We need a small tethered underwater inspection drone for a rental firm that sends them out to dams, quays, tanks and ship hulls, in fresh and sea water, down to 200 m. Their customers aren't gentle: units get bumped into concrete, dragged through weed and old line, and dropped in a corner of the boat. Plan for 1,000 a year. It has to sit in their existing transport case, so 480 x 400 x 200 mm at the very most with everything on it, and no more than 7.5 kg without a tool.

The pilot must be able to move and turn it in any direction, and it should hold its place off a wall or over the bottom by itself. We want a 4K picture ahead, a second view forward and down, at least 8,000 lumens, and some way to judge size in the picture. A charge should last 2.5 hours at an average draw of 55 W, and fresh batteries must go in on deck without opening the electronics. Their workshop also needs to change a damaged thruster without opening the electronics. If the tether is cut, the bare vehicle has to come up on its own.

They have tools of up to 5 kg (weighed in air) that bolt on with two M4 screws 16 mm apart, and the drone should be able to hover with one. They hoist it, tool and all, on an M5 shackle; count on 230 N with the jerk. Otherwise people carry it with both hands in work gloves, 60 N a hand.

## Design

**What the loads and the water ask**

At 200 m the water presses with 2 MPa. The hoist load is 230 N: 11.5 kg of vehicle and tool weigh 113 N, doubled for the jerk. Each hand grip takes 60 N. A 5 kg tool weighs 49 N in air, but an aluminium one weighs 49 x (1 - 1/2.7) = 31 N in water. At 55 W for 2.5 hours the batteries must give 138 Wh.

**A dry core in a flooded hull**

The first choice is whether the outer hull keeps the water out. A flat panel 100 mm wide under 2 MPa needs about 100 x √(0.5 x 2 / 55) = 13 mm of PC-ABS just to reach yield. I keep the hull flooded, with 2 mm covers, and put the electronics in a round aluminium tube, 101.6 mm outside with a 2.3 mm wall. Its hoop stress is 2 x 50.8 / 2.3 = 44 MPa. Over 142 mm of length it buckles at about 10 MPa, from 2.6E(t/D)^2.5 / (L/D - 0.45√(t/D)).

The rear cap has an 8 mm floor. Taken as a solid plate supported at the tube's edge it sees 1.24 x 2 x (49.5 / 8)² = 95 MPa. The holes for the sockets roughly double that at their edges, against a yield of about 275 MPa.

**Batteries that leave by the stern**

Cells inside the core would mean breaking its seals at every swap. Two separate capsules lie behind it instead, 47.6 mm across, each with six 18650 cells (21.6 V, 69 Wh). They slide in from the stern along bores in the foam, on to wet-mate sockets. A sector plate under a thumb screw holds both; swung aside, it frees one and still holds the other. Behind its chamfered lip the capsule wall is thinnest at the seal's land, 1.06 mm, where the hoop stress is 2 x 23.8 / 1.06 = 45 MPa.

**Six thrusters, three pairs**

Free movement in six directions needs at least six fixed thrusters. The middle pair points aft, 6 degrees inward, for forward thrust and yaw. The fore pair is canted 46 degrees up and the aft pair 56 degrees down, both outward, for the rest.

Eight thrusters would simplify the steering, but two more sockets in the rear cap's outer ring bring its spacing from 21.9 to 18.4 mm. The socket heads are 17.5 mm across, and a socket spanner 22 mm across needs 19.8 mm.

To hover with a 31 N tool, the four canted thrusters share 2 x (sin 46° + sin 56°) = 3.1, so each gives about 10 N, and the fore pair, by the levers about the tool, nearly 11. The 55 mm propeller should give 10 to 13 N at the motor's rated 0.08 N m and about 21 N at its 0.15 N m peak. These are estimates still to be tested. By that ratio, 11 N asks for 0.079 N m.

**Motors that run wet**

A dry motor needs a shaft seal, and 2 MPa on a 4 mm shaft pushes it in with 25 N, more than the peak thrust. So the motors are flooded, with potted stators, and drive the propellers directly. Strainers of 0.2 mm mesh let cooling water in beside the arm and keep out grit larger than the 0.3 mm magnet gap. A vent in each pod tip lets trapped air out of the raised aft pods.

The rotor's hub drives the propeller, so the shaft carries no drive torque, only the thrust, 21 / 12.4 = 1.7 MPa, and side loads. It runs in two flanged polymer sleeves. At peak the thrust puts 21 / 37 = 0.57 MPa on the flange under the shaft's collar, which rubs at about 2 m/s, so sleeve life needs a test.

Pods and arms are 6063 extrusions, cut and machined. The longest arm sees 21 N x 62 mm = 1.3 N m, under 100 N on its worst M3 screw. Hollow dowels round the screws locate each arm. The moulded acetal ducts carry snap-on grilles, and two hoops of 2.5 mm stainless wire on sheet legs guard each one.

**Staying light underwater**

Five blocks of closed-cell polyurethane foam fill the free room in the hull. At 230 kg/m³ the foam crushes at about 4.8 MPa, against the 2 MPa outside. Zinc discs on the keel and stern set the trim, and serve as anodes for the wetted aluminium.

**Covers, grips and the lifting eye**

At this volume moulding suits the covers. They are PC-ABS. Between nose and tail they are split at mid-height, so that each half draws straight.

One handle on top would need 155 mm of hull, 35 mm for fingers and a 12 mm bar: 202 mm, over the case's limit. So there is a grip on each flank, over a scoop in the shoulder, with about 90 mm between its legs and 35 mm behind its middle. With 30 N on each leg, 22.5 mm outside the screw and a heel 5 mm inside it, the heel takes 135 N and the screw 165 N.

The lifting eye is a 9.5 mm aluminium plate bolted through the deck into the rear cap, so the covers carry none of the hoist load. The eye lies 13 mm ahead of the bolt. At worst the plate tips over the cap's edge, 3.5 mm behind the bolt: 230 x 16.5 / 3.5 = 1,080 N, or 123 MPa in an M4, where even stainless class A4-50 yields only at 210 MPa.

Brackets, rails and keel are 5052 sheet, laser-cut and bent, and tie everything to the core's caps.

**Eyes, ears and wires**

I buy the 4K camera, two 5,000 lumen LED modules, the Doppler sonars, and a chin head with the second camera. Two lasers 70 mm apart give the scale in the picture.

Inside the core, four boards stand on a square aluminium carrier that leads the motor drivers' heat to the wetted rear cap. Motor leads run through the hollow arms and along the chassis to coded plugs on that cap. Apart from the tether and a powered tool's lead, none hangs outside the hull, where it could snag.

**Building and servicing it**

Each thruster is built as a unit. The core is closed and vacuum-tested next. Rails, bow bracket and keel go on, then most of the leads, whose plugs are tightened from the open stern. The deck with the lifting eye, rear bracket, upper float, shoulders and aft thrusters follow, then the other floats and covers, and the batteries go in last. A thruster comes off with two arm screws and its plug, once the covers and floats over them are off. For the fore and middle pairs the rear bracket comes off too, to let a torque socket reach their plugs. The core stays shut.

**Check against the brief**

- Volume: moulding, turning, extrusion and laser cutting suit 1,000 a year.
- Size: met, at about 435 x 357 x 179 mm over guards, knobs and port caps, within 480 x 400 x 200 mm.
- Mass: met at the rated 6.5 kg, under the 7.5 kg allowed. The buoyancy sum expects about 6.0 kg against 6.1 litres. A vehicle that really weighed 6.5 kg would sink, so weighing comes first.
- 200 m in fresh and sea water: to be tested. The sums cover only core tube, rear cap and capsule tubes, and hold there.
- Movement in all directions and holding station: provided for, to be tested.
- Picture, second view and scale: met by the two cameras and the lasers.
- Light: to be measured. The LEDs' 10,000 lumens leave a fifth for heat, reflector and glass before they fall below 8,000; beyond that, stronger modules are needed.
- Running time: to be tested. 2 x 69 / 55 = 2.5 hours at that average leaves new cells nothing to spare; aged or cold ones fall short. Is a change of capsules on deck good enough then, or must the capsules grow, and the hull with them? Both lamps at full take 2 x 28 = 56 W by themselves, so the average allows full light only part of the time.
- Battery and thruster changes with the core shut: met.
- Rising with a cut tether: to be tested. About 65 g of lift at the surface may shrink to 13 g at 200 m, and a heavy tool cancels it. So do the 16 zinc discs added for sea water, about 140 g in water: they must come off for fresh water, and every hire needs a float check.
- Tools: the M4 pattern is met. Hovering with 5 kg of aluminium is at the thrusters' rating and to be tested. Steel weighs 43 N in water and asks 13 to 15 N of each canted thruster, above the rating, so that is missed unless the tool has its own float. One must be supplied for steel tools, with at least 43 - 31 x 10 / 11 = 15 N of lift at 200 m, as a propeller may give only 10 N at the rating; its bulk and its share of the hoist load are to be worked out.
- Hoist: the M5 shackle fits the eye, and the anchor bolt holds by the sum; the whole path is to be tested with a proof load.
- Carrying: 60 N a grip is to be tested on mouldings. Four gloved fingers may not fit, as a large bare hand is already about 95 mm across, against 90 mm between the legs. A mitten doesn't, and the middle duct crowds the fore end. If fingers jam in a trial with work gloves, the grips must be lengthened or moved.
- Knocks and drops: missed, as a drop on a guard will bend its hoop. The camera's glass dome also stands 2.3 mm ahead of the nose's rim and meets a wall first, so the nose needs a bumper ahead of it, clear of the view.
- Weed and old line: to be tested. Both can pass between a grille's six spokes or catch on hoops and grips; if they stall a propeller, the grilles must be made closer.

Other weak spots: the centre of lift is only about 1.7 mm above the centre of mass, so the thrusters must hold the attitude. A guard hoop springs back from an estimated 65 N along the duct, about the vehicle's own weight, so a drop on one will bend it. The guards must be changed until they and the arms behind them pass drop tests, yet weigh no more in water than now: hoops of 4 mm wire would add about 150 g there, against 65 g of lift. The tool mount clears the ground by 2.8 mm, so with a tool on, the vehicle needs a stand. Without one, 11.5 kg can topple on to a hand or foot, so a stand must come with every vehicle, its height and width to be worked out from the tools.

I have yet to put the stand, the tool float, the nose bumper and the new guards into the model below. Until the guards and the bumper have passed their drop and bump tests, I won't release the vehicle, and until the stand and float exist, I won't release it for work with tools.

design.py (build123d, millimetres) builds the pieces and their assembly, and ends with product, the parts list, where each made piece names the folder of its shop programs. Its other words: bodies: what moves as one, the first standing still; joins: how the copies of a body hold; joints: a tree, each at 0 in the pose drawn; order: each copy with the way it comes from, and how far; show: about six seconds of the product at work; carries: the load of its use; yearly: how many are made in a year; spec: the ratings, loads, sizes and flows of such a product; drives: what moves each axis; tools: tool points with their payload; balances: it walks, flies, swims or balances; harnesses: wires and cables with their ends, holds and runs, cut to length; tolerances: datums, sizes and fits that matter, by piece. Part 1 of 3:

FILE: design.py
"""Six-thruster underwater inspection vehicle: a sealed aluminium core and two battery capsules in a flooded, moulded hull."""

import functools
import math
from collections import namedtuple

from build123d import *


X, Y, Z = Vector(1, 0, 0), Vector(0, 1, 0), Vector(0, 0, 1)
SIDES = (1, -1)  # port, starboard
COARSE = {2: 0.4, 2.5: 0.45, 3: 0.5, 4: 0.7}
Bore = namedtuple("Bore", "at along d depth pitch blind sink reamed", defaults=(0, False, 0, False))
Thread = namedtuple("Thread", "male d pitch start end")
Turned = namedtuple("Turned", "outer inner grooves threads", defaults=((), (), ()))  # contours (r, z[, arc radius]) with z rising; grooves (r, z, z)
Flange = namedtuple("Flange", "start end way length flare", defaults=(0,))  # a square bend on the base's edge, up (1) or down (-1)
Sheet = namedtuple("Sheet", "plane thickness outline flanges holes drilled slots windows", defaults=((), (), (), (), ()))

# ---------------------------------------------------------------- hull
WALL, SEAM, NOSE_BLEND = 2, 0.3, 3.5
FLANK_LEAN, SEAM_LEAN = 0.04, 0.014  # draft, as slopes
HULL = [  # y, half width, top, half deck, shoulder, widest line, bilge, half keel, bottom, sharpness of the creases
    (-214, 81, 131, 37, 96, 84, 73, 17, 22, 2.4),
    (-186, 84, 139, 42, 103, 83, 68, 23, 18, 2.4),
    (-167, 86, 143, 45, 108, 82, 64, 26, 18, 2.3),
    (-146, 88, 147, 48, 113, 82, 55, 37, 23, 2.1),
    (-120, 91, 151, 52, 119, 82, 46, 49, 19, 1.7),
    (-80, 94, 153, 57, 123, 82, 31, 70, 10, 1.3),
    (-30, 93, 155, 57, 121, 82, 25, 76, 8, 1.1),
    (15, 92, 153, 54, 117, 82, 27, 74, 9, 1.0),
    (44, 88, 150, 48, 114, 82, 36, 62, 13, 1.0),
    (57, 68.5, 147, 35, 101, 82, 45, 45, 17, 1.0),
    (76, 57, 144, 21, 85.5, 81, 48, 40, 20, 1.0),
    (105, 55.8, 141, 22, 83.5, 78, 49, 39.5, 23, 1.0),
    (155, 54.6, 133, 26, 82, 75, 50, 39.5, 27, 1.0),
    (220, 53.3, 120, 31, 81, 72, 51, 39.5, 31, 1.0),
]
PARTING, TAIL_SEAM, STERN = 82, 77, 214
FACE = [(-207, 109), (-201, 62), (-167, 8)]  # (y, z) of the lamp band and the chin
LEDGE = [(-215, 96), (-161, 125)]  # (y, z) of the slope over the lamps
BROW_FACE = [(100, -192, 57), (150, -183, 36)]  # z, y, half width of the forehead
BROW_POCKET = [(-49, 109, 5), (49, 109, 5), (42, 133, 8), (-42, 133, 8)]
NOSE_SEAM = [(110, -156.5), (66, -156.5), (38, -171.8)]
SPINE_EDGE = [(110, -123), (88, -120, 40), (56, -95, 7), (49, -35, 200), (42, 24, 7)]
PANEL_LINE = [(110, -132), (87, -130, 40), (62, -112, 7), (40, -122)]
TRIM_WIDTH, CHIN_SEAM = 3, [(110, -121), (45, -124)]
CHEEK_LINE = [(51, 131), (59.5, 116)]  # (x, z)
CHIN_DISH = [(188, 36, 12), (203, 68, 25)]  # ahead of the origin, width, height
SCOOP_X, SCOOP_Z, CHANNEL_X = 75.5, 97, 85  # the fingers pass behind the grip in the shoulder's scoop, which slopes out to a shallow channel in the belly, and close under it
GRIP_FROM, GRIP_TO, GRIP_LEDGE = -52, 48, 9  # over 90 between the legs, for a gloved hand
GRIP_FOOT, GRIP_WALL, GRIP_HEEL, GRIP_POST = 85.5, 4.5, 83.5, 13.5  # each leg stands on a ledge, between its screw post and its heel
GRIP_BOW, GRIP_CORNERS, HEEL_R = (111, 114.5, 109), (13, 18), 3  # x of the bow's outside: fore, middle, aft; its radii: fore, aft; the heels are rounded into the scoop's corners
GRIP_UNDER, GRIP_OVER = [(93, GRIP_FOOT), (108, 102, 10)], [(GRIP_HEEL, 102), (107, 117, 25)]  # (x, z): the legs rise to the bow, which clears the middle thruster's guard
GRIP_FEET = [(89.5, GRIP_FROM + 4), (89.5, GRIP_TO - 4)]
HAUNCH = [(83, 104), (94, GRIP_FOOT + 1)]  # (x, z): a gusset that carries the aft foot where the hull falls away to the waist
CROWN_FLAT = [(58.5, 150), (90, 118.5)]  # (x, z): a flat inside the shoulder thickens its crown to 3 between the scoop and the fore screw, where the grip's load bends it
LUGS = [(38, 9, 154.5), (53, 7, 153)]  # y, length, top
SKID_X, SKID_Y = 46, 32  # with the fore pods' tips the skids carry the vehicle, clear of log and tool mount
PAD_X, PAD_Y, PAD_TOP = 11, -88, 154.3
WELL_D, WELL_WALL = 6.6, 2

# ---------------------------------------------------------------- thrusters: z runs from the pod's tip to the grille, x toward the hull
STATIONS = [((138, -156.5, 72), 90, 46), ((138, -31, 69), -6, 0), ((91, 91, 104), 77, -56)]  # duct centre, bearing from aft, elevation
DUCT_R, DUCT_END_R, DUCT_BORE_R, DUCT_HALF = 31.5, 30.8, 28.7, 17
PROP_R, PROP_PITCH, PROP_HUB_R, PROP_SEAT, PROP_FLOOR, BLADES = 27.5, 45, 10, -9.5, 2, 3
GUARD_R, GUARD_WIRE, GUARD_Z, LEG_T = 36.5, 2.5, 19, 4.76  # hard-drawn wire, 700 MPa: a hoop springs back from 65 N along the duct and 220 N across it
GUARD_EYE_R = 2.8  # the legs' eyes are crimped on the hoops, as a weld there would soften the wire
POD_R, POD_BORE_R, POD_FROM, POD_TO = 12.5, 11, -64, -18
RIB_R, RIB_T, PAD_R = 20.3, 4.6, 24
RIB_X = (LEG_T + RIB_T) / 2
LUG_R, LUG_TOP, FIN_R, FIN_SCREWS = 16, -14, 17.3, (-32, -48)
LUG_PLACES = [Rot(Z=s * math.degrees(math.acos(RIB_X / LUG_R))) * Pos(LUG_R, 0) for s in SIDES]
STRAINER_D, STRAINER_Z, STRAINER_ANGLE = 5, -55, 37.5
STRAINERS = [Plane(way * POD_R + Z * STRAINER_Z, x_dir=Z, z_dir=way) for s in SIDES for way in [X.rotate(Axis.Z, s * STRAINER_ANGLE)]]
SADDLE_X, SADDLE_T = 28, 1.52  # the scalloped plate at the root of each aft arm
PROP_SCREW_R = {1: 4.8, -1: 5.5}  # by hand, so that a propeller fits only its own hub
ARM_Z, ARM_W, ARM_T, ARM_SCREWS, LEAD_Z = -48.5, 25, 10, (-48.5, -40.5), -55.5
ARM_LENGTHS, LEAD_D = (28, 38, 28), 5
DOWEL_D, DOWEL_LENGTH, DOWEL_OUT = 4, 6, 2.7  # hollow, round both screws at both ends of an arm
CHASSIS_ZONE, ARM_ZONE = 0.06, 0.04  # position of the dowels' seats in the chassis, and in arms and pods; each pair is reamed through the bushes of one jig plate
SHAFT_D, SHAFT_SEAT_D, SHAFT_SEAT, SHAFT_HEAD_D, SHAFT_FROM, SHAFT_TO = 3.98, 4.02, 6, 4.8, -77, -7  # the seat is 4 H7/s6
SLEEVE_D, SLEEVE_PRESS, SLEEVE_BORE, SLEEVE_FLANGE = 5.5, 0.03, 4.08, 0.75  # pressed in, the bore closes to 4.04 and leaves 0.06 of play
FLUSH_R, FLUSH_GAP = 7.3, 1
BASE_FLOOR, BASE_TOP, TUBE_TOP, TUBE_R = -71, -58, -26.5, 4
HUB_FROM = TUBE_TOP + SLEEVE_FLANGE + 0.05
CONE_SEAT = POD_FROM - 2
MOTOR_BASE = Turned(
    [(10.4, BASE_FLOOR), (11, BASE_FLOOR + 0.6), (11, CONE_SEAT), (POD_R, CONE_SEAT), (POD_R, POD_FROM), (POD_BORE_R - 0.02, POD_FROM), (POD_BORE_R - 0.02, BASE_TOP - 0.6), (10.7, BASE_TOP),
     (5.2, BASE_TOP), (5.2, BASE_TOP + FLUSH_GAP), (TUBE_R, BASE_TOP + FLUSH_GAP), (TUBE_R, TUBE_TOP - 0.3), (TUBE_R - 0.3, TUBE_TOP)],
    [(SLEEVE_D / 2, BASE_FLOOR), (SLEEVE_D / 2, TUBE_TOP)],
    [(10.3, CONE_SEAT - 1.6, CONE_SEAT)], [Thread(True, 22, 1, BASE_FLOOR, CONE_SEAT - 1.6)])
ROTOR_HUB = Turned(
    [(9.37, HUB_FROM), (9.67, HUB_FROM + 0.3), (9.67, -23), (10.5, -23), (10.5, -21.5), (7.5, -21.5), (7.5, PROP_SEAT - 0.3), (7.2, PROP_SEAT)],
    [(2, HUB_FROM), (2, PROP_SEAT)])
SHAFT = Turned([(1.6, SHAFT_FROM), (SHAFT_D / 2, SHAFT_FROM + 0.6), (SHAFT_D / 2, PROP_SEAT - SHAFT_SEAT - 1), (SHAFT_SEAT_D / 2, PROP_SEAT - SHAFT_SEAT), (SHAFT_SEAT_D / 2, PROP_SEAT),
                (SHAFT_HEAD_D / 2, PROP_SEAT), (SHAFT_HEAD_D / 2, SHAFT_TO - 0.4), (2, SHAFT_TO)])
CONE_THREAD = [Thread(False, 22, 1, CONE_SEAT, -71.2)]
CONE_TIP, CONE_FLOOR, FOOT_TIP, FOOT_FLOOR = -81, -78, -93.8, -90
VENT_D, VENT_SEAT = 4, 1.7  # through a strainer in each tip the raised aft pods let out their air, so that the collars run wet, and the fore pods drain
CONE_VENT, FOOT_VENT = ([(VENT_D / 2, tip), (VENT_D / 2, floor - VENT_SEAT), (STRAINER_D / 2, floor - VENT_SEAT), (STRAINER_D / 2, floor)] for tip, floor in ((CONE_TIP, CONE_FLOOR), (FOOT_TIP, FOOT_FLOOR)))
POD_CONE = Turned([(POD_R - 9, CONE_TIP), (POD_R, -72, 9), (POD_R, CONE_SEAT)], CONE_VENT + [(6, CONE_FLOOR), (6, -73), (10.5, -73), (10.5, CONE_SEAT)], (), CONE_THREAD)
POD_FOOT = Turned([(POD_R - 10, FOOT_TIP), (POD_R, -83.8, 10), (POD_R, CONE_SEAT)], FOOT_VENT + [(6, FOOT_FLOOR), (6, -85), (10.5, -85), (10.5, CONE_SEAT)], (), CONE_THREAD)

# ---------------------------------------------------------------- pressure core
CORE_Z, CORE_FRONT, CORE_REAR = 82, -169, -11
CORE_R, CORE_STOCK_BORE_R, SEAL_R = 50.8, 47.625, 48.5  # 4 x 1/8 inch tube, bored through to 97 H8
MOUTH_R, MOUTH_DEEP = 49.2, 6  # the screw holes open into a counterbore that the O-rings pass without touching
CAP_T, CAP_DEEP, CAP_BORE_R, CAP_SKIRT_R, CAP_SCREW_Z = 8, 26, 41.5, 45.2, -11.5
CORE_LENGTH = CORE_REAR - CORE_FRONT - 2 * CAP_T
SNOUT_R, SNOUT, SNOUT_THROAT, FRONT_FLOOR, DOME_R, DOME_T = 18, 30, 20, 9, 9.8, 2
BARREL_R, THROAT_R, CAMERA_H = 9, 9.3, 36  # the throat takes the lens barrel before its tip enters the dome
GLASS_R, GLASS_T, GLAND_R, GLAND_DEEP = 12.5, 3, 13.7, 2  # for an O-ring 25 x 1.5
SPIGOT = [(SEAL_R - 0.5, -CAP_DEEP), (SEAL_R - 0.04, 1 - CAP_DEEP), (SEAL_R - 0.04, -CAP_T - MOUTH_DEEP - 0.7), (MOUTH_R - 0.06, -CAP_T - MOUTH_DEEP), (MOUTH_R - 0.06, -CAP_T), (CORE_R, -CAP_T), (CORE_R, -0.5), (CORE_R - 0.5, 0)]
SKIRT = [(CAP_SKIRT_R, -CAP_DEEP), (CAP_SKIRT_R, -15), (CAP_BORE_R, -14)]
SEAL_GLAND = 1.6  # for O-rings 93 x 2, squeezed by a fifth
SEAL_GROOVES = [(SEAL_R - SEAL_GLAND, z, z + 2.7) for z in (-24.1, -19.9)]
FRONT_CAP = Turned(
    SPIGOT + [(SNOUT_R, 0), (SNOUT_R, SNOUT - 0.3), (SNOUT_R - 0.3, SNOUT)],
    SKIRT + [(CAP_BORE_R, -FRONT_FLOOR), (29, -FRONT_FLOOR), (27, -7), (15, -7), (15, SNOUT_THROAT - 5), (THROAT_R, SNOUT_THROAT), (THROAT_R, SNOUT - GLASS_T),
             (GLASS_R + 0.1, SNOUT - GLASS_T), (GLASS_R + 0.1, SNOUT - GLAND_DEEP), (GLAND_R, SNOUT - GLAND_DEEP), (GLAND_R, SNOUT)], SEAL_GROOVES)
REAR_CAP = Turned(SPIGOT, SKIRT + [(CAP_BORE_R, -CAP_T), (0, -CAP_T), (0, 0)], SEAL_GROOVES)
CORE_MOUTH = [(MOUTH_R + 0.3, 0), (MOUTH_R, 0.5), (MOUTH_R, MOUTH_DEEP), (SEAL_R, MOUTH_DEEP + 2)]
CORE_TUBE = Turned([(CORE_R, 0), (CORE_R, CORE_LENGTH)], CORE_MOUTH + [(r, CORE_LENGTH - z) for r, z in CORE_MOUTH[::-1]])
FITTING_AF, FITTING_D, FITTING_HEAD, FACE_GLAND = 16, 17.5, 4, 1.15  # the head of an M10 x 1 bulkhead fitting, and the depth of its groove for a cord of 1.5
PLUG_R, PLUG_NUT_R, PLUG_AF, PLUG_END, PLUG_EXIT = 5.5, 7.25, 13, 24, 20.5
OUTER_PORTS = ["accessory", "port battery", "fore port", "mid port", "aft port", "lamps", "aft starboard", "mid starboard", "fore starboard", "starboard battery"]  # from the top round to port
INNER_PORTS = ["tether", "log", "depth", "brow"]
PORT_RINGS = [(OUTER_PORTS, 35.5, 0), (INNER_PORTS, 15, 45)]  # radius, first angle: about 21 apart, which lets a socket spanner in
SOCKETS = [name for name in OUTER_PORTS + INNER_PORTS if name != "depth"]
CARRIER, CARRIER_WALL, CARRIER_FRONT, TIE_ROD_X, CAMERA_PLATE_T = 38.1, 2, -139, 14.2, 1.9
PIN_D, PIN_PRESS, PIN_LENGTH, PIN_DEEP, PIN_Z = 2, 0.01, 8, 4, 15.5  # two dowel pins in each milled end of the carrier centre it on the rear cap, and the camera on it
BOARD_W, POWER_BOARD_W, BOARD_L, BOARD_T, BOARD_Y, BOARD_LIFT, BOARD_CORNER = 44, 56, 80, 1.6, -93, 4, 1
POWER_BOARD_L, POWER_BOARD_Y = 72, BOARD_Y - 8  # room for fingers behind the battery plugs, and for their stroke of 8
BOARD_HOLES = [(s * x, y) for x, y in ((12, -17), (7, 18)) for s in SIDES]
CARRIER_LEAD_X, CARRIER_LEAD_Y, DRIVER_Y, COMPASS_Z, PROBE_SIZE, VOLTS = 9, -37, 5, 122, (8, 6, 4), 21.6
DRIVE_LINK = "GND SPEED1 SPEED2 SPEED3 DIR1 DIR2 DIR3 SDA SCL DRVOFF FAULT"  # plugs, pin by pin
SIDE_LINKS = [" ".join(net if net in ("GND", "DRVOFF", "FAULT") else f"{side}_{net}" for net in DRIVE_LINK.split()) for side in "PS"]  # the same at the control board
POWER_LINK = "+5V +5V GND GND AUX BUS_A BUS_B LAMP VOLTS AMPS1 AMPS2 LEAK WAKE TOOL_ON STANDBY"
SONAR_LINK, TOOL_LINK, TETHER_LINK = "AUX GND BUS_A BUS_B", "TOOL GND BUS_A BUS_B", "LINE_P LINE_N ON GND"
BROW_LINK, CAMERA_LINK = (f"{nets} VIDEO_P VIDEO_N" for nets in (SONAR_LINK, "+5V GND TX_P TX_N RX_P RX_N"))
SENSOR_LINK, LAMP_LINK = "+3V3 GND SDA SCL", "LAMPS1 RETURN LAMPS2 RETURN"

# ---------------------------------------------------------------- nose fittings
LAMP_X, LAMP_Z, LAMP_R, LAMP_LENGTH, LAMP_SEAT = 61, 83, 17, 28, 21.5
LAMP_SCREWS, LAMP_LEAD = [(0.5, 7.5), (0.5, -7.5)], 7.5
LAMP_FLOOR, LAMP_LEDGE, LED_R, LED_T = 14, 17.5, 10, 1  # the reflector sits on the ledge, clear of the wires and joints on the LED's board
RING_SEAT = LAMP_SEAT + GLASS_T
LAMP_BODY = Turned(
    [(13.5, 0), (14, 0.5), (14, 10), (LAMP_R, 13), (LAMP_R, LAMP_LENGTH - 0.5), (LAMP_R - 0.5, LAMP_LENGTH)],
    [(0, 0), (0, LAMP_FLOOR), (LED_R + 0.2, LAMP_FLOOR), (LED_R + 0.2, LAMP_LEDGE), (11.2, LAMP_LEDGE), (11.2, LAMP_SEAT),
     (GLASS_R + 0.1, LAMP_SEAT), (GLASS_R + 0.1, RING_SEAT - GLAND_DEEP), (GLAND_R, RING_SEAT - GLAND_DEEP), (GLAND_R, RING_SEAT), (14.6, RING_SEAT), (14.6, LAMP_LENGTH)],
    (), [Thread(False, 30, 0.75, LAMP_LENGTH, RING_SEAT + 1.2)])
REFLECTOR = Turned([(10.8, LAMP_LEDGE), (11.1, LAMP_LEDGE + 0.3), (11.1, LAMP_SEAT - 0.3)], [(5.5, LAMP_LEDGE), (5.5, LAMP_LEDGE + 0.5), (10.3, LAMP_SEAT - 0.3)])
LAMP_RING = Turned([(14.1, RING_SEAT), (14.4, RING_SEAT + 0.3), (14.4, RING_SEAT + 1.1), (15, RING_SEAT + 1.5), (15, LAMP_LENGTH)], [(11, RING_SEAT), (11, RING_SEAT + 0.5), (11.7, LAMP_LENGTH)],
                   (), [Thread(True, 30, 0.75, RING_SEAT + 1.3, LAMP_LENGTH)])
BEZEL_W, BEZEL_H, BEZEL_T, BEZEL_CORNER, BEZEL_RIM, BEZEL_FLOOR, BEZEL_HOLE, BEZEL_SCREW_X = 48, 29, 6, 7, 2.5, 2.5, 20, 15.8  # clear for 149 x 127 degrees; the camera sees 127 x 72
BROW_Z, BROW_W, BROW_H, BROW_FRONT, LASER_X, DISC_X, DISC_Y, DISC_D, DISC_TURN = 120.5, 88, 22, -197, 35, 19, -204, 18, 25
CHIN_DISC_Z, CHIN_DISC_D, CHIN_PANEL_Z, CHIN_PANEL, CHIN_GLASS = 50.5, 21, 31, (38, 11), (34, 8.5, 2)
CHIN_LENS_D, CHIN_LENS_DEEP = 7, 7
PORT_YS, PORT_D, PORT_TOP = (-45, 13), 17, 166

# ---------------------------------------------------------------- batteries and chassis
BATTERY_X, BATTERY_Z, BATTERY_R, BATTERY_BORE_R, BATTERY_LID, BATTERY_SPIGOT = 24.5, 64, 47.625 / 2, 22.1, 2, 8
T, RAIL_T = 3.04, 3.42  # chassis sheet and side rails, bent over a radius of one thickness
DOCK_Y, RAIL_Z, KEEL_Z, DECK_Z = 46, 100, CORE_Z - CORE_R - T, CORE_Z + CORE_R
BRACKET_Y, RAIL_TOP = CORE_FRONT - T, RAIL_Z + RAIL_T
BATTERY_Y = DOCK_Y + T + 3 + FITTING_HEAD
BATTERY_LENGTH = STERN - BATTERY_Y - 2 * BATTERY_LID
SEAL_LAND, LAND_R, KNOB_TOP = 4.5, 22.75, 10  # the seal's land stands clear of the thread's root
BATTERY_MOUTH = [(LAND_R + 0.35, 0), (LAND_R, 0.6), (LAND_R, SEAL_LAND), (BATTERY_BORE_R, SEAL_LAND + 0.65)]
BATTERY_TUBE = Turned([(BATTERY_R, 0), (BATTERY_R, BATTERY_LENGTH)], BATTERY_MOUTH + [(r, BATTERY_LENGTH - z) for r, z in BATTERY_MOUTH[::-1]],
                      (), [Thread(False, 45, 0.75, SEAL_LAND, 9), Thread(False, 45, 0.75, BATTERY_LENGTH - SEAL_LAND, BATTERY_LENGTH - 9)])
LID_EDGE = [(22, -BATTERY_SPIGOT), (22.5, 0.5 - BATTERY_SPIGOT), (22.5, -3.3), (LAND_R - 0.04, -3.1), (LAND_R - 0.04, 0), (BATTERY_R, 0), (BATTERY_R, BATTERY_LID - 0.5), (BATTERY_R - 0.5, BATTERY_LID)]
LID_HOLLOW = [(19, -BATTERY_SPIGOT), (19, -2.5), (0, -2.5)]
LID_SEAL, LID_THREAD = [(LAND_R - 1.2, -2.7, -0.7)], [Thread(True, 45, 0.75, -BATTERY_SPIGOT, -3.4)]  # for an O-ring 43 x 1.5
CONTACT_LID = Turned(LID_EDGE, LID_HOLLOW + [(0, BATTERY_LID)], LID_SEAL, LID_THREAD)
KNOB_LID = Turned(LID_EDGE + [(8, BATTERY_LID), (8, KNOB_TOP - 1), (7, KNOB_TOP)], LID_HOLLOW + [(0, KNOB_TOP)], LID_SEAL + [(5.5, 2.5, 7.5)], LID_THREAD)
FOAM_DENSITY = 0.00023  # g/mm3: rigid closed-cell polyurethane with a moulded skin; it crushes at about 4.8 MPa, and 200 m of water press with 2
FLOAT_FROM, FLOAT_TO, FLOAT_PLAY, FLOAT_ROOM = -139.5, TAIL_SEAM - 1, 0.2, 0.5  # play to the covers, room to the chassis
NOSE_FLOAT_BACK, TAIL_FLOAT_FROM, TAIL_FLOAT_BASE, CRADLE_TOP = BRACKET_Y - 2, 94, BATTERY_Z + 9, BATTERY_Z - 14
PACK_PLAY, HOLDER_T, PACK_LEAD_Z = 0.6, 2.5, 22
LOCK_T, LOCK_R, LOCK_HUB_R, LOCK_ANGLE = 3.04, 17, 7, 65
ROD_ZS, POST_D = (95, 43), 6.35
LOG_Y, LOG_D, LOG_H, LOG_SCREW_X, LOG_LEAD_Y = 21, 62, 22, 20, 30
TOOL_Y, TOOL_SIZE, TOOL_SCREW_X, TOOL_HOLE_X = -29, (44, 19.05, 25.4), 17, 8  # under the centre of lift, and lower than the log
WEIGHT_D, WEIGHT_T, WEIGHT_X, WEIGHT_Y = 30, 2, 18, -58  # zinc discs of 10 g: they trim the vehicle and are its anodes
KEEL_WEIGHTS, STERN_WEIGHTS = 2, 2  # on each stud, for fresh water; sea water takes 9 and 4


# ---------------------------------------------------------------- places
def sided(point, side):
    return Vector(side * Vector(point).X, Vector(point).Y, Vector(point).Z)


def pairs(*points):
    return [sided(p, s) for p in points for s in SIDES]


def whole(half):
    """An outline from its port half."""
    return [*half, *((-p[0], *p[1:]) for p in half[::-1])]


def oblong(x, y, w, h, r=0):
    return [(x + i * w / 2, y + j * h / 2, *([r] if r else [])) for i, j in ((-1, -1), (1, -1), (1, 1), (-1, 1))]


def facing(point, way, x_dir=None):
    return Plane(point, x_dir=x_dir, z_dir=way).location


def thruster_plane(centre, bearing, elevation, side):
    b, e = math.radians(bearing), math.radians(elevation)
    axis = Vector(math.cos(e) * math.sin(b), math.cos(e) * math.cos(b), math.sin(e))
    inward = axis.cross(Y if elevation else Z)
    return Plane(sided(centre, side), x_dir=sided(inward * -inward.X, side), z_dir=sided(axis, side))


def tapped(at, along, d, depth, blind=False, pitch=0):
    return Bore(Vector(at), Vector(along), d, depth, pitch or COARSE[d], blind)


THRUSTER_NAMES = [f"{station} {side}" for station in ("fore", "mid", "aft") for side in ("port", "starboard")]
THRUSTERS = [thruster_plane(*station, side) for station in STATIONS for side in SIDES]
ARM_ENDS = [PAD_R + length for length in ARM_LENGTHS for _ in SIDES]
LAMPS = [Plane((s * LAMP_X, BRACKET_Y, LAMP_Z), x_dir=t.x_dir, z_dir=-Y) for s, t in zip(SIDES, THRUSTERS)]
FRONT = Plane((0, CORE_FRONT, CORE_Z), x_dir=X, z_dir=-Y)
REAR = Plane((0, CORE_REAR, CORE_Z), x_dir=-X, z_dir=Y)
BATTERIES = [Plane((s * BATTERY_X, BATTERY_Y + BATTERY_LID, BATTERY_Z), x_dir=-X, z_dir=Y) for s in SIDES]
BOARDS = [Plane(Vector(0, y, CORE_Z) + n * (CARRIER / 2 + BOARD_LIFT), x_dir=Y.cross(n), z_dir=n) for n, y in ((X, BOARD_Y), (-X, BOARD_Y), (-Z, POWER_BOARD_Y), (Z, BOARD_Y))]  # drive, drive, power, control
SOCKET_PLANES = {name: Plane(REAR.origin + way * r, x_dir=way, z_dir=Y) for names, r, first in PORT_RINGS for k, name in enumerate(names) for way in [Z.rotate(Axis.Y, first + k * 360 / len(names))]}
STRAIGHT = ["tether", "accessory", "port battery", "starboard battery", "aft port", "aft starboard", "lamps", "log", "brow"]
ANGLED = [name for name in SOCKETS if name not in STRAIGHT]
DISCS = [Plane((s * DISC_X, DISC_Y, BROW_Z), x_dir=Z, z_dir=(-Y).rotate(Axis.Z, s * DISC_TURN)) for s in SIDES]
CHIN_DISC = Plane((0, -198.5, CHIN_DISC_Z), x_dir=X, z_dir=(-Y).rotate(Axis.X, DISC_TURN))
CHIN_SLOPE = Vector(0, *FACE[1]) - Vector(0, *FACE[2])
CHIN_WINDOW = Plane(Vector(0, *FACE[2]) + CHIN_SLOPE * ((CHIN_PANEL_Z - FACE[2][1]) / CHIN_SLOPE.Z), x_dir=X, z_dir=X.cross(CHIN_SLOPE)).offset(-0.5)

# Where screws go into the chassis
NOSE_FIXINGS = pairs((32, BRACKET_Y, 103.5))
BRACKET_FIXINGS = pairs((30, BRACKET_Y, 62), (34, BRACKET_Y, 88))
SONAR_FIXINGS = pairs((20, CORE_FRONT, 119), (9, CORE_FRONT, 50))
RAIL_FRONT_FIXINGS = pairs((55, CORE_FRONT, 114))
RAIL_CAP_FIXINGS = pairs((46.5, CORE_REAR, 85.5), (46.5, CORE_REAR, 78.5))
RAIL_DOCK_FIXINGS = pairs((45, DOCK_Y, 86), (56, DOCK_Y, 86))
KEEL_DOCK_FIXINGS = pairs((14, DOCK_Y, 42))
SPINE_FIXINGS = pairs((30, -148, 135), (24, 14, DECK_Z + T))
SHOULDER_FIXINGS = pairs((66, -74, 124), (55, 29, 124), (11, 62, 138))
CHIN_FIXINGS = pairs((33, -148, 33))
BELLY_FIXINGS = pairs((67, -110, 46), (62, 8, 46))  # the aft posts stand beside the rails' tabs, and lead a knock on the belly into the rear cap
DECK_FIXINGS = pairs((38, 27, DECK_Z))
LOG_FIXINGS = pairs((LOG_SCREW_X, LOG_Y, KEEL_Z))
TOOL_FIXINGS = pairs((TOOL_SCREW_X, TOOL_Y, KEEL_Z))
WEIGHT_FIXINGS = pairs((WEIGHT_X, WEIGHT_Y, KEEL_Z))
CAP_MIDDLE = CORE_REAR - CAP_T / 2
ANCHOR_FOOT, ANCHOR_TOP, ANCHOR_T = Vector(0, -2, DECK_Z + T), 162, 9.53
EYE_Y, EYE_Z, EYE_R = -28, 160, 5.5  # takes an M5 shackle
BROW_LEAD = Vector(-40, BRACKET_Y, 119)
AFT_LEAD_Z = 108
TAIL_FIXINGS = [Vector(0, DOCK_Y, z) for z in ROD_ZS]
BASE_SCREW, VACUUM_PLUG = Vector(-POD_R, 0, (POD_FROM + BASE_TOP) / 2), Vector(35, CORE_FRONT, 75)
PROBE = Vector(0, CORE_REAR - CAP_DEEP - PROBE_SIZE[1] / 2, CORE_Z - SEAL_R + 0.5)  # on the floor of the core, under the sockets
CAMERA_FIXINGS = [Vector(0, CARRIER_FRONT, CORE_Z + s * 9) for s in SIDES]
CLIPS, CLIP_DROP = pairs((60.5, -121, RAIL_Z), (60.5, -52, RAIL_Z)), 4.3  # for the fore motors' leads
LAMP_COUPLINGS = pairs((57, -92, 86))
CAMERA_SOCKET, CAMERA_LEAD_HOLE = Vector(0, -152, CORE_Z + CAMERA_H / 2), Vector(0, CARRIER_FRONT, CORE_Z + 27)
TIE_RODS = pairs((TIE_ROD_X, CORE_REAR - CAP_T, CORE_Z))
CAP_PINS, CAMERA_PINS = ([Vector(0, y, CORE_Z + s * PIN_Z) for s in SIDES] for y in (CORE_REAR - CAP_T, CARRIER_FRONT))
CARRIER_LEAD_HOLES = pairs((CARRIER_LEAD_X, CARRIER_LEAD_Y, CORE_Z + CARRIER / 2))


def ear(k, t=T):
    """The bend line of the chassis ear that carries thruster k, its dowel holes, and the open slot that lets the lead out with its plug on."""
    at = lambda x, z: THRUSTERS[k].from_local_coords((x, 0, z))
    return [at(ARM_ENDS[k] + 2 * t, ARM_Z + s * 14) for s in (-1, 1)], [Bore(at(ARM_ENDS[k], z), THRUSTERS[k].x_dir, DOWEL_D + 0.03, t, reamed=True) for z in ARM_SCREWS], [at(ARM_ENDS[k], z) for z in (LEAD_Z, LEAD_Z - 1)]


def both_flanges(*flanges):
    return [g for f in flanges for g in (f, f._replace(start=(-f.end[0], f.end[1]), end=(-f.start[0], f.start[1])))]


def front_bracket_sheet():
    low, high = ((p.X, p.Z) for p in ear(0)[0])
    top, bottom = SPINE_FIXINGS[0].Z - 2 * T, CHIN_FIXINGS[0].Z + 2 * T
    chin_tab, spine_tab = Flange((28, bottom), (39, bottom), -1, 23), Flange((36, top), (24, top), -1, 23)
    outline = whole([(28, 42), *chin_tab[:2], (39, 48, 3), (low[0] - 3, low[1] + 3), low, high, (66, 101, 3), (60, 108, 3), (60, 119, 4), (36, 126), *spine_tab[:2], (24, 126)])
    holes = [(FRONT.origin, 2 * SNOUT_R + 10), (VACUUM_PLUG, FITTING_D + 1), *((p, 3.4) for p in NOSE_FIXINGS + BRACKET_FIXINGS + RAIL_FRONT_FIXINGS),
             *((lamp.from_local_coords(p), 3.4) for lamp in LAMPS for p in LAMP_SCREWS)]
    drilled = [*(tapped(p, -Z, 3, T) for p in SPINE_FIXINGS[:2]), *(tapped(p, Z, 3, T) for p in CHIN_FIXINGS), *(Bore(p, -Y, 3.4, T, sink=6.8) for p in SONAR_FIXINGS), *ear(0)[1], *ear(1)[1]]
    windows = [*(oblong(s * 56, 92.6, 11.8, 14.6, 5.8) for s in SIDES), oblong(0, 116.5, 28, 10, 3)]  # the lamps' plugs pass the first two
    return Sheet(Plane.XZ.offset(-CORE_FRONT), T, outline, both_flanges(chin_tab, spine_tab, Flange(low, high, -1, 16)), holes, drilled, [ear(0)[2], ear(1)[2], [BROW_LEAD, BROW_LEAD + Z]], windows)


def rear_bracket_sheet():
    high, low = ((p.X, p.Z) for p in ear(4)[0])
    top = SHOULDER_FIXINGS[4].Z - 2 * T
    outline = whole([(22, 36, 4), (61, 76, 4), (61, 93, 4), (low[0] - 3, 96), (low[0] - 3, low[1] - 2), low, high, (high[0] - 2.5, high[1] - 1.7), (high[0] - 2.5, top)])
    neck = Flange((high[0] - 2.5, top), (2.5 - high[0], top), -1, 15, 11)
    holes = [(p, 3.4) for p in RAIL_DOCK_FIXINGS + KEEL_DOCK_FIXINGS]
    windows = [whole([(12, AFT_LEAD_Z - 7, 3), (5.5, AFT_LEAD_Z + 9.5, 3)]), oblong(0, BATTERY_Z + 2, 16, 26, 5)]  # the aft motors' plugs pass the first
    drilled = [*(tapped(p, -Y, 16, T, pitch=1) for p in pairs((BATTERY_X, DOCK_Y + T, BATTERY_Z))), *(tapped(p, -Z, 3, T) for p in SHOULDER_FIXINGS[4:]),
               *(tapped(p, Y, 4, T) for p in TAIL_FIXINGS), *ear(4)[1], *ear(5)[1]]
    return Sheet(Plane.XZ.offset(-DOCK_Y - T), T, outline, [neck, *both_flanges(Flange(low, high, -1, 41))], holes, drilled, [ear(4)[2], ear(5)[2]], windows)


def rail_sheet(side):
    k = SIDES.index(side)
    fore, aft = ((p.X, p.Y) for p in ear(2, RAIL_T)[0])
    front, cap, dock = CORE_FRONT + 2 * RAIL_T, CORE_REAR + 2 * RAIL_T, DOCK_Y - 2 * RAIL_T
    flanges = [Flange((50, front), (60, front), 1, 12), Flange((42.8, cap), (54, cap), -1, 23.5), Flange((61, dock), (40, dock), -1, 15.5), Flange(fore, aft, -1, 34.5)]
    outline = [*flanges[0][:2], (60, front + 4), (72, -140, 5), (72, fore[1] - 0.4), fore, aft, (70, aft[1] - 0.2), (72.5, -30), (72.5, 22, 8), (61, dock - 3), *flanges[2][:2], (40, dock - 3), (32, 33, 3), (32, 21, 3),
               (42.8, 15, 3), *flanges[1][:2], (54, cap + 3, 1.9), (58, cap + 3, 1.9), (58, -39, 3), (50, -46, 3)]
    if side < 0:
        outline = [(-p[0], *p[1:]) for p in outline[::-1]]
        flanges = both_flanges(*flanges)[1::2]
    posts = (BELLY_FIXINGS + DECK_FIXINGS + CLIPS)[k::2]
    holes = [*((p, 3.4) for p in RAIL_CAP_FIXINGS[k::2]), *((Vector(p.X, p.Y, RAIL_Z), 3.4) for p in posts)]
    drilled = [tapped(RAIL_FRONT_FIXINGS[k], Y, 3, RAIL_T), *(tapped(p, -Y, 3, RAIL_T) for p in RAIL_DOCK_FIXINGS[k::2]),
               *(Bore(Vector(p.X, p.Y, RAIL_TOP), -Z, 3.4, RAIL_T) for p in SHOULDER_FIXINGS[k:4:2]), *ear(2 + k, RAIL_T)[1]]
    return Sheet(Plane.XY.offset(RAIL_Z), RAIL_T, outline, flanges, holes, drilled, [ear(2 + k)[2]])


FRONT_BRACKET, REAR_BRACKET, PORT_RAIL, STARBOARD_RAIL = front_bracket_sheet(), rear_bracket_sheet(), rail_sheet(1), rail_sheet(-1)
KEEL_TAB = Flange((20, DOCK_Y - 2 * T), (8, DOCK_Y - 2 * T), 1, 13)
KEEL = Sheet(Plane.XY.offset(KEEL_Z), T, whole([(26, WEIGHT_Y - 9, 8), (26, DOCK_Y - 10, 2), (20, DOCK_Y - 10), *KEEL_TAB[:2], (8, LOG_LEAD_Y - 6, 4)]), both_flanges(KEEL_TAB),  # the log's plug passes between the tabs
             [(Vector(0, CAP_MIDDLE, KEEL_Z), 4.5), *((p, 4.5) for p in LOG_FIXINGS + TOOL_FIXINGS)],
             [*(tapped(p, -Y, 3, T) for p in KEEL_DOCK_FIXINGS), *(tapped(p, Z, 4, T) for p in WEIGHT_FIXINGS)])
PORT_DECK = Sheet(Plane.XY.offset(DECK_Z), T, whole([(16, PORT_YS[0] - 11, 8), (16, 0, 6), (43, 19, 4), (43, 32, 4)]), (),
                  [(Vector(0, CAP_MIDDLE, DECK_Z), 4.5), (ANCHOR_FOOT, 4.5), *((p, 3.4) for p in DECK_FIXINGS)],
                  [*(tapped(p, -Z, 3, T) for p in SPINE_FIXINGS[2:]), *(tapped((0, y, DECK_Z + T), -Z, 10, T, pitch=1) for y in PORT_YS)])
ANCHOR = Sheet(Plane.YZ.offset(-ANCHOR_T / 2), ANCHOR_T, [(-35, ANCHOR_FOOT.Z, 1), (3, ANCHOR_FOOT.Z, 1), (3, ANCHOR_TOP, 4), (EYE_Y + 7.5, ANCHOR_TOP, 3), (EYE_Y + 3, EYE_Z + EYE_R, 5), (-35, EYE_Z + EYE_R, 6)], (), (),
               [Bore(Vector(0, CAP_MIDDLE, ANCHOR_TOP), -Z, 4.5, ANCHOR_TOP - ANCHOR_FOOT.Z), tapped(ANCHOR_FOOT, Z, 4, 8, True),
                *(Bore(Vector(s * ANCHOR_T / 2, EYE_Y, EYE_Z), X * -s, 6.5, ANCHOR_T / 2, sink=9) for s in SIDES)])
LOCK_PLATE = Sheet(Plane((0, STERN, ROD_ZS[1]), x_dir=X, z_dir=Y), LOCK_T, whole([(LOCK_R, -LOCK_R), (LOCK_R, LOCK_HUB_R)]))  # its blank
CAMERA_PLATE = Sheet(Plane.XZ.offset(-CARRIER_FRONT), CAMERA_PLATE_T, whole([(20, CORE_Z - 20, 3), (20, CORE_Z + 20, 3), (11, CORE_Z + 20, 2), (11, COMPASS_Z + 4, 3)]), (),
                     [*((p, 3.4) for p in CAMERA_FIXINGS + CAMERA_PINS), *((Vector(p.X, CARRIER_FRONT, p.Z), 3.4) for p in TIE_RODS), (CAMERA_LEAD_HOLE, 14)])  # its mast holds the compass away from the motor currents
GUARD_LEG = Sheet(Plane.XY, LEG_T, [(13.8, -53, 2), (20.8, -53, 3), (20.8, -28, 3), (GUARD_R, -24, 2), (GUARD_R, GUARD_Z + GUARD_EYE_R), (31.9, GUARD_Z + GUARD_EYE_R, 1.5), (31.9, -19, 1.2), (13.8, -21, 1.5)], (), (),
                  [*(Bore(Vector(FIN_R, z, LEG_T), -Z, 2.7, LEG_T) for z in FIN_SCREWS), *(Bore(Vector(GUARD_R, s * GUARD_Z, LEG_T), -Z, GUARD_WIRE + 0.2, LEG_T) for s in SIDES)])
ARM_SADDLE = Sheet(Plane((SADDLE_X, 0, ARM_Z), x_dir=Y, z_dir=X), SADDLE_T, oblong(0, 0, ARM_T + 16, ARM_W + 7, 2), windows=[oblong(0, 0, ARM_T + 0.2, ARM_W + 0.2, 4.1)])

POD_HOLES = [*(tapped(lug.position + Z * POD_TO, -Z, 2, 6, True) for lug in LUG_PLACES), *(tapped((LEG_T / 2, s * FIN_R, z), X, 2.5, RIB_T) for s in SIDES for z in FIN_SCREWS),
             *(tapped((PAD_R, 0, z), -X, 3, PAD_R - POD_BORE_R + 0.2) for z in ARM_SCREWS), Bore(Vector(PAD_R, 0, LEAD_Z), -X, LEAD_D, PAD_R - POD_BORE_R + 0.4),
             *(Bore(Vector(PAD_R, 0, z), -X, DOWEL_D + 0.03, DOWEL_OUT + 0.2, blind=True, reamed=True) for z in ARM_SCREWS), Bore(BASE_SCREW, X, 2.7, POD_R - POD_BORE_R + 0.2),
             *(Bore(p.origin, -p.z_dir, STRAINER_D, POD_R - POD_BORE_R + 0.4) for p in STRAINERS)]
MOTOR_BASE_HOLES = [tapped(BASE_SCREW + X * (POD_R - POD_BORE_R), X, 2.5, 5.4, True),
                    *(Bore(Vector(FLUSH_R, 0, BASE_FLOOR).rotate(Axis.Z, 120 * k), Z, 3, BASE_TOP - BASE_FLOOR) for k in range(3))]  # they join the tip's room to the motor's
LAMP_RING_HOLES = [Bore(Vector(0, s * 13, LAMP_LENGTH), -Z, 1.2, 1.6, blind=True) for s in SIDES]  # for a pin spanner
ROTOR_HUB_HOLES = {hand: [tapped((s * r, 0, PROP_SEAT), -Z, 2, 5, True) for s in SIDES] for hand, r in PROP_SCREW_R.items()}
CAP_SCREW_HOLES = [tapped((s * MOUTH_R, 0, CAP_SCREW_Z), X * -s, 3, 5.2, True) for s in SIDES]
FRONT_CAP_HOLES = [*CAP_SCREW_HOLES, *(tapped((p.X, p.Z - CORE_Z, 0), -Z, 3, 5.8, True) for p in NOSE_FIXINGS + BRACKET_FIXINGS), *(tapped((s * BEZEL_SCREW_X, 0, SNOUT), -Z, 2, 6.5, True) for s in SIDES),
                   tapped(FRONT.to_local_coords(VACUUM_PLUG), -Z, 10, FRONT_FLOOR, pitch=1)]
REAR_CAP_HOLES = [*CAP_SCREW_HOLES, *(tapped(REAR.to_local_coords(p.origin), -Z, 10, CAP_T, pitch=1) for p in SOCKET_PLANES.values()),  # M10 x 1 bulkhead fittings
                  *(tapped(REAR.to_local_coords(p), -Z, 3, 5.8, True) for p in RAIL_CAP_FIXINGS), *(Bore(REAR.to_local_coords(p), Z, PIN_D + 0.03, PIN_LENGTH - PIN_DEEP + 0.3, blind=True, reamed=True) for p in CAP_PINS),
                  *(tapped(REAR.to_local_coords(p), Z, 3, 5, True) for p in TIE_RODS), *(tapped((0, s * CORE_R, -CAP_T / 2), Y * -s, 4, 7.1, True) for s in SIDES)]
CORE_TUBE_HOLES = [Bore(Vector(s * CORE_R, 0, z), X * -s, 3.2, CORE_R - MOUTH_R) for s in SIDES for z in (-CAP_SCREW_Z - CAP_T, CORE_LENGTH + CAP_SCREW_Z + CAP_T)]
LAMP_HOLES = [*(tapped((x, y, 0), Z, 3, 6, True) for x, y in LAMP_SCREWS), Bore(Vector(LAMP_LEAD, 0, 0), Z, LEAD_D, LAMP_FLOOR)]
CONTACT_LID_HOLES, KNOB_LID_HOLES = [tapped((0, 0, BATTERY_LID), -Z, 10, 4.5, pitch=1)], [tapped((0, 0, KNOB_TOP), -Z, 6, KNOB_TOP + 2.5, pitch=1)]
CARRIER_HOLES = [*(tapped(b.from_local_coords((x, y, -BOARD_LIFT)), -b.z_dir, 2.5, CARRIER_WALL) for b in BOARDS for x, y in BOARD_HOLES),
                 *(Bore(p, -Z, 12, CARRIER_WALL) for p in CARRIER_LEAD_HOLES)]
PIN_SEATS = [Bore(p, way, PIN_D, PIN_DEEP + 0.5, blind=True, reamed=True) for pins, way in ((CAP_PINS, -Y), (CAMERA_PINS, Y)) for p in pins]

TOOL_HOLES = [*(tapped(p, -Z, 4, 8, True) for p in TOOL_FIXINGS), *(tapped(p, Z, 4, 10, True) for p in pairs((TOOL_HOLE_X, TOOL_Y, KEEL_Z - TOOL_SIZE[2])))]  # M4 for tools
NOSE_VENT = [Bore(Vector(0, -180, 141), -Z, 3, 4.5), *(Bore(p, Z, 5, 9) for p in pairs((61, -187, 47))),
             *(Bore(p, Y, 4, WALL) for p in pairs((14.8, -CHIN_DISH[0][0], CHIN_DISC_Z)))]  # air leaves at the top, water under the cheeks and beside the chin's disc
POSTS = {"shoulder": (SHOULDER_FIXINGS[0].Z - RAIL_TOP, 3, 7), "deck": (DECK_Z - RAIL_TOP, 3, 7), "belly": (RAIL_Z - BELLY_FIXINGS[0].Z, 3, 7), "tail": (STERN - WALL - DOCK_Y - T, 4, 13)}  # length, thread, its depth


def post_holes(length, d, deep):
    return [tapped((0, 0, 0), Z, d, deep, True), tapped((0, 0, length), -Z, d, deep, True)]


def arm_holes(length):
    """The seats that the dowels are pressed into."""
    return [Bore(Vector(x, 0, z), way, DOWEL_D - 0.03, DOWEL_LENGTH - DOWEL_OUT, blind=True, reamed=True) for x, way in ((PAD_R, X), (PAD_R + length, -X)) for z in ARM_SCREWS]


# ---------------------------------------------------------------- features
UP = (Align.CENTER, Align.CENTER, Align.MIN)
DOWN = (Align.CENTER, Align.CENTER, Align.MAX)


def rounded(points):
    """A face through corners (x, y) or (x, y, radius)."""
    if sum(a[0] * b[1] - b[0] * a[1] for a, b in zip(points, [*points[1:], points[0]])) < 0:
        points = points[::-1]
    face = Face(Wire.make_polygon([p[:2] for p in points]))
    for p in points:
        if len(p) > 2:
            face = face.fillet_2d(p[2], [face.vertices().sort_by_distance((*p[:2], 0))[0]])
    return face


def beside(line, by):
    """The line moved to its left; corner radii follow."""
    ways = [(Vector(b[:2]) - Vector(a[:2])).normalized() for a, b in zip(line, line[1:])]
    out = []
    for p, u, v in zip(line, [ways[0], *ways], [*ways, ways[-1]]):
        q = Vector(p[:2]) + Z.cross(u + v) * (by / (1 + u.dot(v)))
        out.append((q.X, q.Y, *(r - math.copysign(1, u.cross(v).Z) * by for r in p[2:])))
    return out


def section(points):
    """A half section in the XZ plane; a third number is the radius of the arc that ends at that point."""
    with BuildSketch(Plane.XZ) as sketch:
        with BuildLine():
            for a, b in zip(points, [*points[1:], points[0]]):
                if len(b) > 2:
                    RadiusArc(a[:2], b[:2], -b[2])
                else:
                    Line(a[:2], b)
        make_face()
    return sketch.sketch


def turn(piece):
    inner = piece.inner or [(0, piece.outer[0][1]), (0, piece.outer[-1][1])]
    revolve(section([*piece.outer, *inner[::-1]]), Axis.Z)
    for r, low, high in piece.grooves:
        revolve(section([(r, low), (r + 3, low), (r + 3, high), (r, high)]), Axis.Z, mode=Mode.SUBTRACT)
    for t in piece.threads:
        if not t.male:
            add(Solid.make_cylinder(t.d / 2, abs(t.end - t.start), Plane.XY.offset(min(t.start, t.end))), mode=Mode.SUBTRACT)


def drill(holes):
    tools = []
    for h in holes:
        start = Plane(h.at - h.along * 0.3, z_dir=h.along)
        tools.append(Solid.make_cylinder(h.d / 2, h.depth + (0.3 if h.blind else 0.6), start))
        if h.blind and h.pitch:
            tools.append(Solid.make_cylinder((h.d - h.pitch) / 2, h.depth + 0.3 + 1.6 * h.pitch, start))
        if h.sink:
            tools.append(Solid.make_cone(h.sink / 2 + 0.3, 0, h.sink / 2 + 0.3, start))
    add(tools, mode=Mode.SUBTRACT)


def leaves(sheet):
    """The base and each flange of a sheet piece: its plane, and its outline with holes."""
    t, out = sheet.thickness, [(sheet.plane, rounded(sheet.outline))]
    for f in sheet.flanges:
        a, b = (sheet.plane.from_local_coords(p) for p in (f.start, f.end))
        along, up, width = (a - b).normalized(), sheet.plane.z_dir, (b - a).length
        root = b + up.cross(along) * (2 * t if f.way > 0 else t) + up * (2 * t if f.way > 0 else -t)
        edge = [(width, 0), *([(width, 2), (width + f.flare, 2, 2)] if f.flare else []), (width + f.flare, f.length, 3)]
        out.append((Plane(root, x_dir=along, z_dir=along.cross(up * f.way)), rounded([*edge, *((width - p[0], *p[1:]) for p in edge[::-1])])))
    for plane, face in out:
        for p, q in ([plane.to_local_coords(p) for p in slot] for slot in sheet.slots):
            if -0.1 < p.Z < t + 0.1 and face.is_inside((p.X, p.Y, 0)):
                face = (face - Plane((p.X, p.Y, 0), x_dir=(q.X - p.X, q.Y - p.Y, 0), z_dir=Z) * rounded(oblong(10, 0, 20 + LEAD_D, LEAD_D, 2))).face()
        spots = [(plane.to_local_coords(p), d) for p, d in sheet.holes]
        rims = [Wire.make_circle(d / 2, Plane((p.X, p.Y, 0))) for p, d in spots if -0.1 < p.Z < t + 0.1 and face.is_inside((p.X, p.Y, 0))]
        yield plane, Face(face.outer_wire(), rims + [rounded(w).outer_wire() for w in sheet.windows if plane is sheet.plane])


def fold(sheet):
    t = sheet.thickness
    for plane, face in leaves(sheet):
        extrude(plane * face, t, dir=plane.z_dir)
    for f in sheet.flanges:
        at = lambda p, z: sheet.plane.from_local_coords((*p, z))
        edge = Face(Wire.make_polygon([at(f.start, 0), at(f.end, 0), at(f.end, t), at(f.start, t)]))
        revolve(edge, Axis(at(f.start, 2 * t if f.way > 0 else -t), (at(f.start, 0) - at(f.end, 0)) * f.way), 90)


def prism(outline, low, high, plane=Plane.XY):
    return Solid.extrude(plane.offset(low) * rounded(outline), plane.z_dir * (high - low))


def tapered(first, low, second, high, plane=Plane.XY):
    return Solid.make_loft([(plane.offset(z) * rounded(outline)).outer_wire() for outline, z in ((first, low), (second, high))], ruled=True)


# ---------------------------------------------------------------- skin
def eased(rows, count):
    """Rows at even steps, on curves that pass through the given ones and never overshoot them."""
    steps = [math.dist(a[:2], b[:2]) for a, b in zip(rows, rows[1:])]
    rates = [[(v - u) / h for u, v in zip(a, b)] for a, b, h in zip(rows, rows[1:], steps)]
    slopes = [rates[0], *([2 * p * q / (p + q) if p * q > 0 else 0 for p, q in zip(a, b)] for a, b in zip(rates, rates[1:])), rates[-1]]
    for i in range(count):
        s, k = i * sum(steps) / (count - 1), 0
        while k < len(steps) - 1 and s > steps[k]:
            s, k = s - steps[k], k + 1
        t, h = s / steps[k], steps[k]
        yield [(1 + 2 * t) * (1 - t) ** 2 * a + t * (1 - t) ** 2 * h * p + t * t * (3 - 2 * t) * b + t * t * (t - 1) * h * q for a, b, p, q in zip(rows[k], rows[k + 1], slopes[k], slopes[k + 1])]


def station(y, half, top, deck, shoulder, widest, bilge, keel, bottom, crease):
    """Points round the hull at one row: four conic arcs a side."""
    corners = [Vector(keel, y, bottom), *(Vector(half - FLANK_LEAN * abs(z - widest), y, z) for z in (bilge, shoulder)), Vector(deck, y, top)]
    ends = [Vector(0, y, bottom), (corners[0] + corners[1]) / 2, Vector(half, y, widest + SEAM / 2), (corners[2] + corners[3]) / 2, Vector(0, y, top)]
    port = []
    for a, c, b in zip(ends, corners, ends[1:]):
        for t in (0, 0.2, 0.4, 0.6, 0.8):
            p, q, r = (1 - t) ** 2, 2 * t * (1 - t) * crease, t * t
            port.append((a * p + c * q + b * r) / (p + q + r))
    return port + [ends[-1]] + [Vector(-v.X, v.Y, v.Z) for v in port[:0:-1]]


@functools.cache
def hull(inset=0):
    """The teardrop body, or what lies so far under its skin."""
    grid = [station(*row) for row in eased(HULL, 37)]
    run = [0]
    for a, b in zip(grid[3], grid[3][1:] + grid[3][:1]):
        run.append(run[-1] + (b - a).length)
    wires = []
    for i, ring in enumerate(grid):
        fore, aft, points = grid[max(i - 1, 0)], grid[min(i + 1, len(grid) - 1)], []
        for j, p in enumerate(ring):
            n = (ring[(j + 1) % len(ring)] - ring[j - 1]).cross(aft[j] - fore[j]).normalized() * inset
            points.append(p + Vector(n.X, n.Y if 0 < i < len(grid) - 1 else 0, n.Z))
        wires.append(Wire([Edge.make_spline(points, periodic=True, parameters=run)]))
    return Solid.make_loft(wires)


def wells(points, way, inset):
    """Screw wells that open along way from the seats at points, grown by their share of the wall."""
    grow = WELL_WALL * inset / WALL
    return [Solid.make_cone(WELL_D / 2 + grow, WELL_D / 2 + grow + 0.7, 40, Plane(p + way * (WELL_WALL - grow), z_dir=way)) for p in points]


def screw_holes(points, way, d=3.4):
    return [Solid.make_cylinder(d / 2, WALL + 1, Plane(p - way * 0.5, z_dir=way)) for p in points]


def scoop(inset, way=1, aft=GRIP_TO):
    """The port finger room: the shoulder's scoop from the parting up (way 1), or the belly's channel down (-1)."""
    rows = [(CHANNEL_X - 0.2 * inset, PARTING), (SCOOP_X, SCOOP_Z - 0.3 * inset), (SCOOP_X, 160)] if way > 0 else [(CHANNEL_X, PARTING + 1), (CHANNEL_X, 0)]
    plan = lambda x, by: [(x - by, GRIP_FROM - by, 4 + by), (120, GRIP_FROM - by), (120, aft + by), (x - by, aft + by, 4 + by)]
    return Solid.make_loft([(Plane.XY.offset(z) * rounded(plan(x, inset + (z - PARTING) * way * SEAM_LEAN))).outer_wire() for x, z in rows], ruled=True)


def under(ramp):
    """All that lies under a ramp (x, z) on the port flank, which runs on level at both ends."""
    return prism([(60, 60), (130, 60), (130, ramp[-1][1]), *ramp[::-1], (60, ramp[0][1])], -80, 80, Plane.XZ)


def both(solid):
    return [solid, solid.mirror(Plane.YZ)]


def skids(inset):
    return both(tapered(oblong(SKID_X, SKID_Y, 10 - 2 * inset, 24 - 2 * inset, 4.5 - inset), inset, oblong(SKID_X, SKID_Y, 17 - 2 * inset, 38 - 2 * inset, 8 - inset), 38))


def ahead(seam, grow, level=PARTING, lean=SEAM_LEAN):
    """All that lies ahead of a seam, which is given in plan at that level and leans aft as it rises."""
    low, high = (whole([(140, -260), (140, line[0][1]), *line[1:]]) for z in (-20, 190) for line in [beside([*seam, (0, seam[-1][1])], -grow - lean * (z - level))[:-1]])
    return tapered(low, -20, high, 190)


def topsides(start=-105):
    return prism([(start, -200), (105, -200), (105, 100), (start, 100)], PARTING + SEAM, 170)


def underside():
    return prism(whole([(105, -200), (105, 100)]), -5, PARTING)


def spine_room(grow):
    return ahead(SPINE_EDGE, grow, 140)


def chin_room(grow):
    return ahead(CHIN_SEAM, grow, lean=-SEAM_LEAN)


def astern():
    """All that lies behind the shoulders and the belly."""
    y, lean = TAIL_SEAM - SEAM, 110 * SEAM_LEAN
    return prism([(y - lean, PARTING - 110), (260, 0), (260, 170), (y - lean, PARTING + 110), (y, PARTING + SEAM / 2)], -140, 140, Plane.YZ)


def fore_notches():
    return [tapered(oblong(s * 85, STATIONS[0][0][1], 42, ARM_T + 4, 3), 0, oblong(s * 85, STATIONS[0][0][1], 39, ARM_T + 1, 1.5), 90) for s in SIDES]


def mid_notches():
    y, z = THRUSTERS[2].from_local_coords((52, 0, ARM_Z)).Y, STATIONS[1][0][2] - ARM_T / 2 - 1
    return [prism([(y - 13.5, z, 4), (y + 13.5, z, 4), (y + 14.5, 90), (y - 14.5, 90)], *sorted((s * 80, s * 110)), Plane.YZ) for s in SIDES]


@functools.cache
def nose_body(inset):
    """The hull ahead of the nose seam, with lamp band, chin, ledge, forehead and cheeks."""
    face, ledge = beside(FACE, inset), beside(LEDGE, -inset)
    (low, first), (high, second) = ((z, whole([(x - 0.4 * inset, y + inset, 10 - inset), (x + 60 - 0.4 * inset, y + inset + 60)])) for z, y, x in BROW_FACE)
    with BuildPart() as body:
        add(hull(inset))
        add(prism([face[0], (*face[1], 12 - inset), face[2], (-140 + inset, 0), (-140 + inset, 170), (face[0][0], 170)], -120, 120, Plane.YZ), mode=Mode.INTERSECT)
        add(prism([*ledge, (ledge[1][0], 149), (ledge[0][0], 149)], -120, 120, Plane.YZ) - tapered(first, low, second, high), mode=Mode.SUBTRACT)
        fillet([e for e in body.edges() if e.bounding_box().max.Y < NOSE_SEAM[0][1]], NOSE_BLEND - min(inset, WALL))
    return body.part


def chin_dish(inset):
    (floor, first), (mouth, second) = ((y - inset, oblong(0, CHIN_DISC_Z, w + inset, h + 1.3 * inset, h / 2 - 0.5)) for y, w, h in CHIN_DISH)
    return tapered(first, floor, second, mouth, Plane.XZ)


def nose_dents(inset):
    rim = lambda by: beside([BROW_POCKET[-1], *BROW_POCKET, BROW_POCKET[0]], -by)[1:-1]
    grow = 0.7 * inset
    return [tapered(rim(grow), 183 - inset, rim(grow + 0.4), 196, Plane.XZ), chin_dish(inset), *wells(NOSE_FIXINGS, -Y, inset)]


def arm_slot(k, reach=0):
    """The room round an arm where it passes a cover, drawn out along the hull by reach."""
    plane = THRUSTERS[k]
    across = Plane(plane.from_local_coords((0, 0, ARM_Z)), x_dir=Y, z_dir=plane.x_dir)
    return prism([(reach, -ARM_W / 2 - 1.2), (reach, ARM_W / 2 + 1.2), (-math.copysign(ARM_T / 2 + 2, reach), ARM_W / 2 + 0.6, 3), (-math.copysign(ARM_T / 2 + 2, reach), -ARM_W / 2 - 0.6, 3)], PAD_R, ARM_ENDS[k] - 1, across)


def nose_moulding():
    with BuildPart() as nose:
        add(nose_body(0))
        add(tapered(oblong(0, CORE_Z, BEZEL_W + 7, BEZEL_H + 7, BEZEL_CORNER + 3.5), 200.5, oblong(0, CORE_Z, BEZEL_W + 4.4, BEZEL_H + 4.4, BEZEL_CORNER + 2.2), 206.5, Plane.XZ))
        add(nose_body(WALL).cut(*nose_dents(WALL)), mode=Mode.SUBTRACT)
        add(ahead(NOSE_SEAM, -SEAM), mode=Mode.INTERSECT)
        add(nose_dents(0) + screw_holes(NOSE_FIXINGS, -Y) + [arm_slot(0, 10), arm_slot(1, 10)], mode=Mode.SUBTRACT)
        add(nose_windows(), mode=Mode.SUBTRACT)
        add(both(prism(beside(CHEEK_LINE, 0.35) + beside(CHEEK_LINE, -0.35)[::-1], 174, 190, Plane.XZ) - nose_body(0.5)), mode=Mode.SUBTRACT)
        add(both(tapered(oblong(LAMP_X - 2.5, LAMP_Z, 2 * LAMP_R + 7.6, 2 * LAMP_R + 2.6, LAMP_R + 1.2), 200, oblong(LAMP_X - 3, LAMP_Z, 2 * LAMP_R + 9.2, 2 * LAMP_R + 3.2, LAMP_R + 1.5), 208, Plane.XZ) - nose_body(0.8)), mode=Mode.SUBTRACT)
    return nose.part


def make_nose():
    with BuildPart() as nose:
        add(nose_moulding())
        drill(NOSE_VENT)
    return nose.part
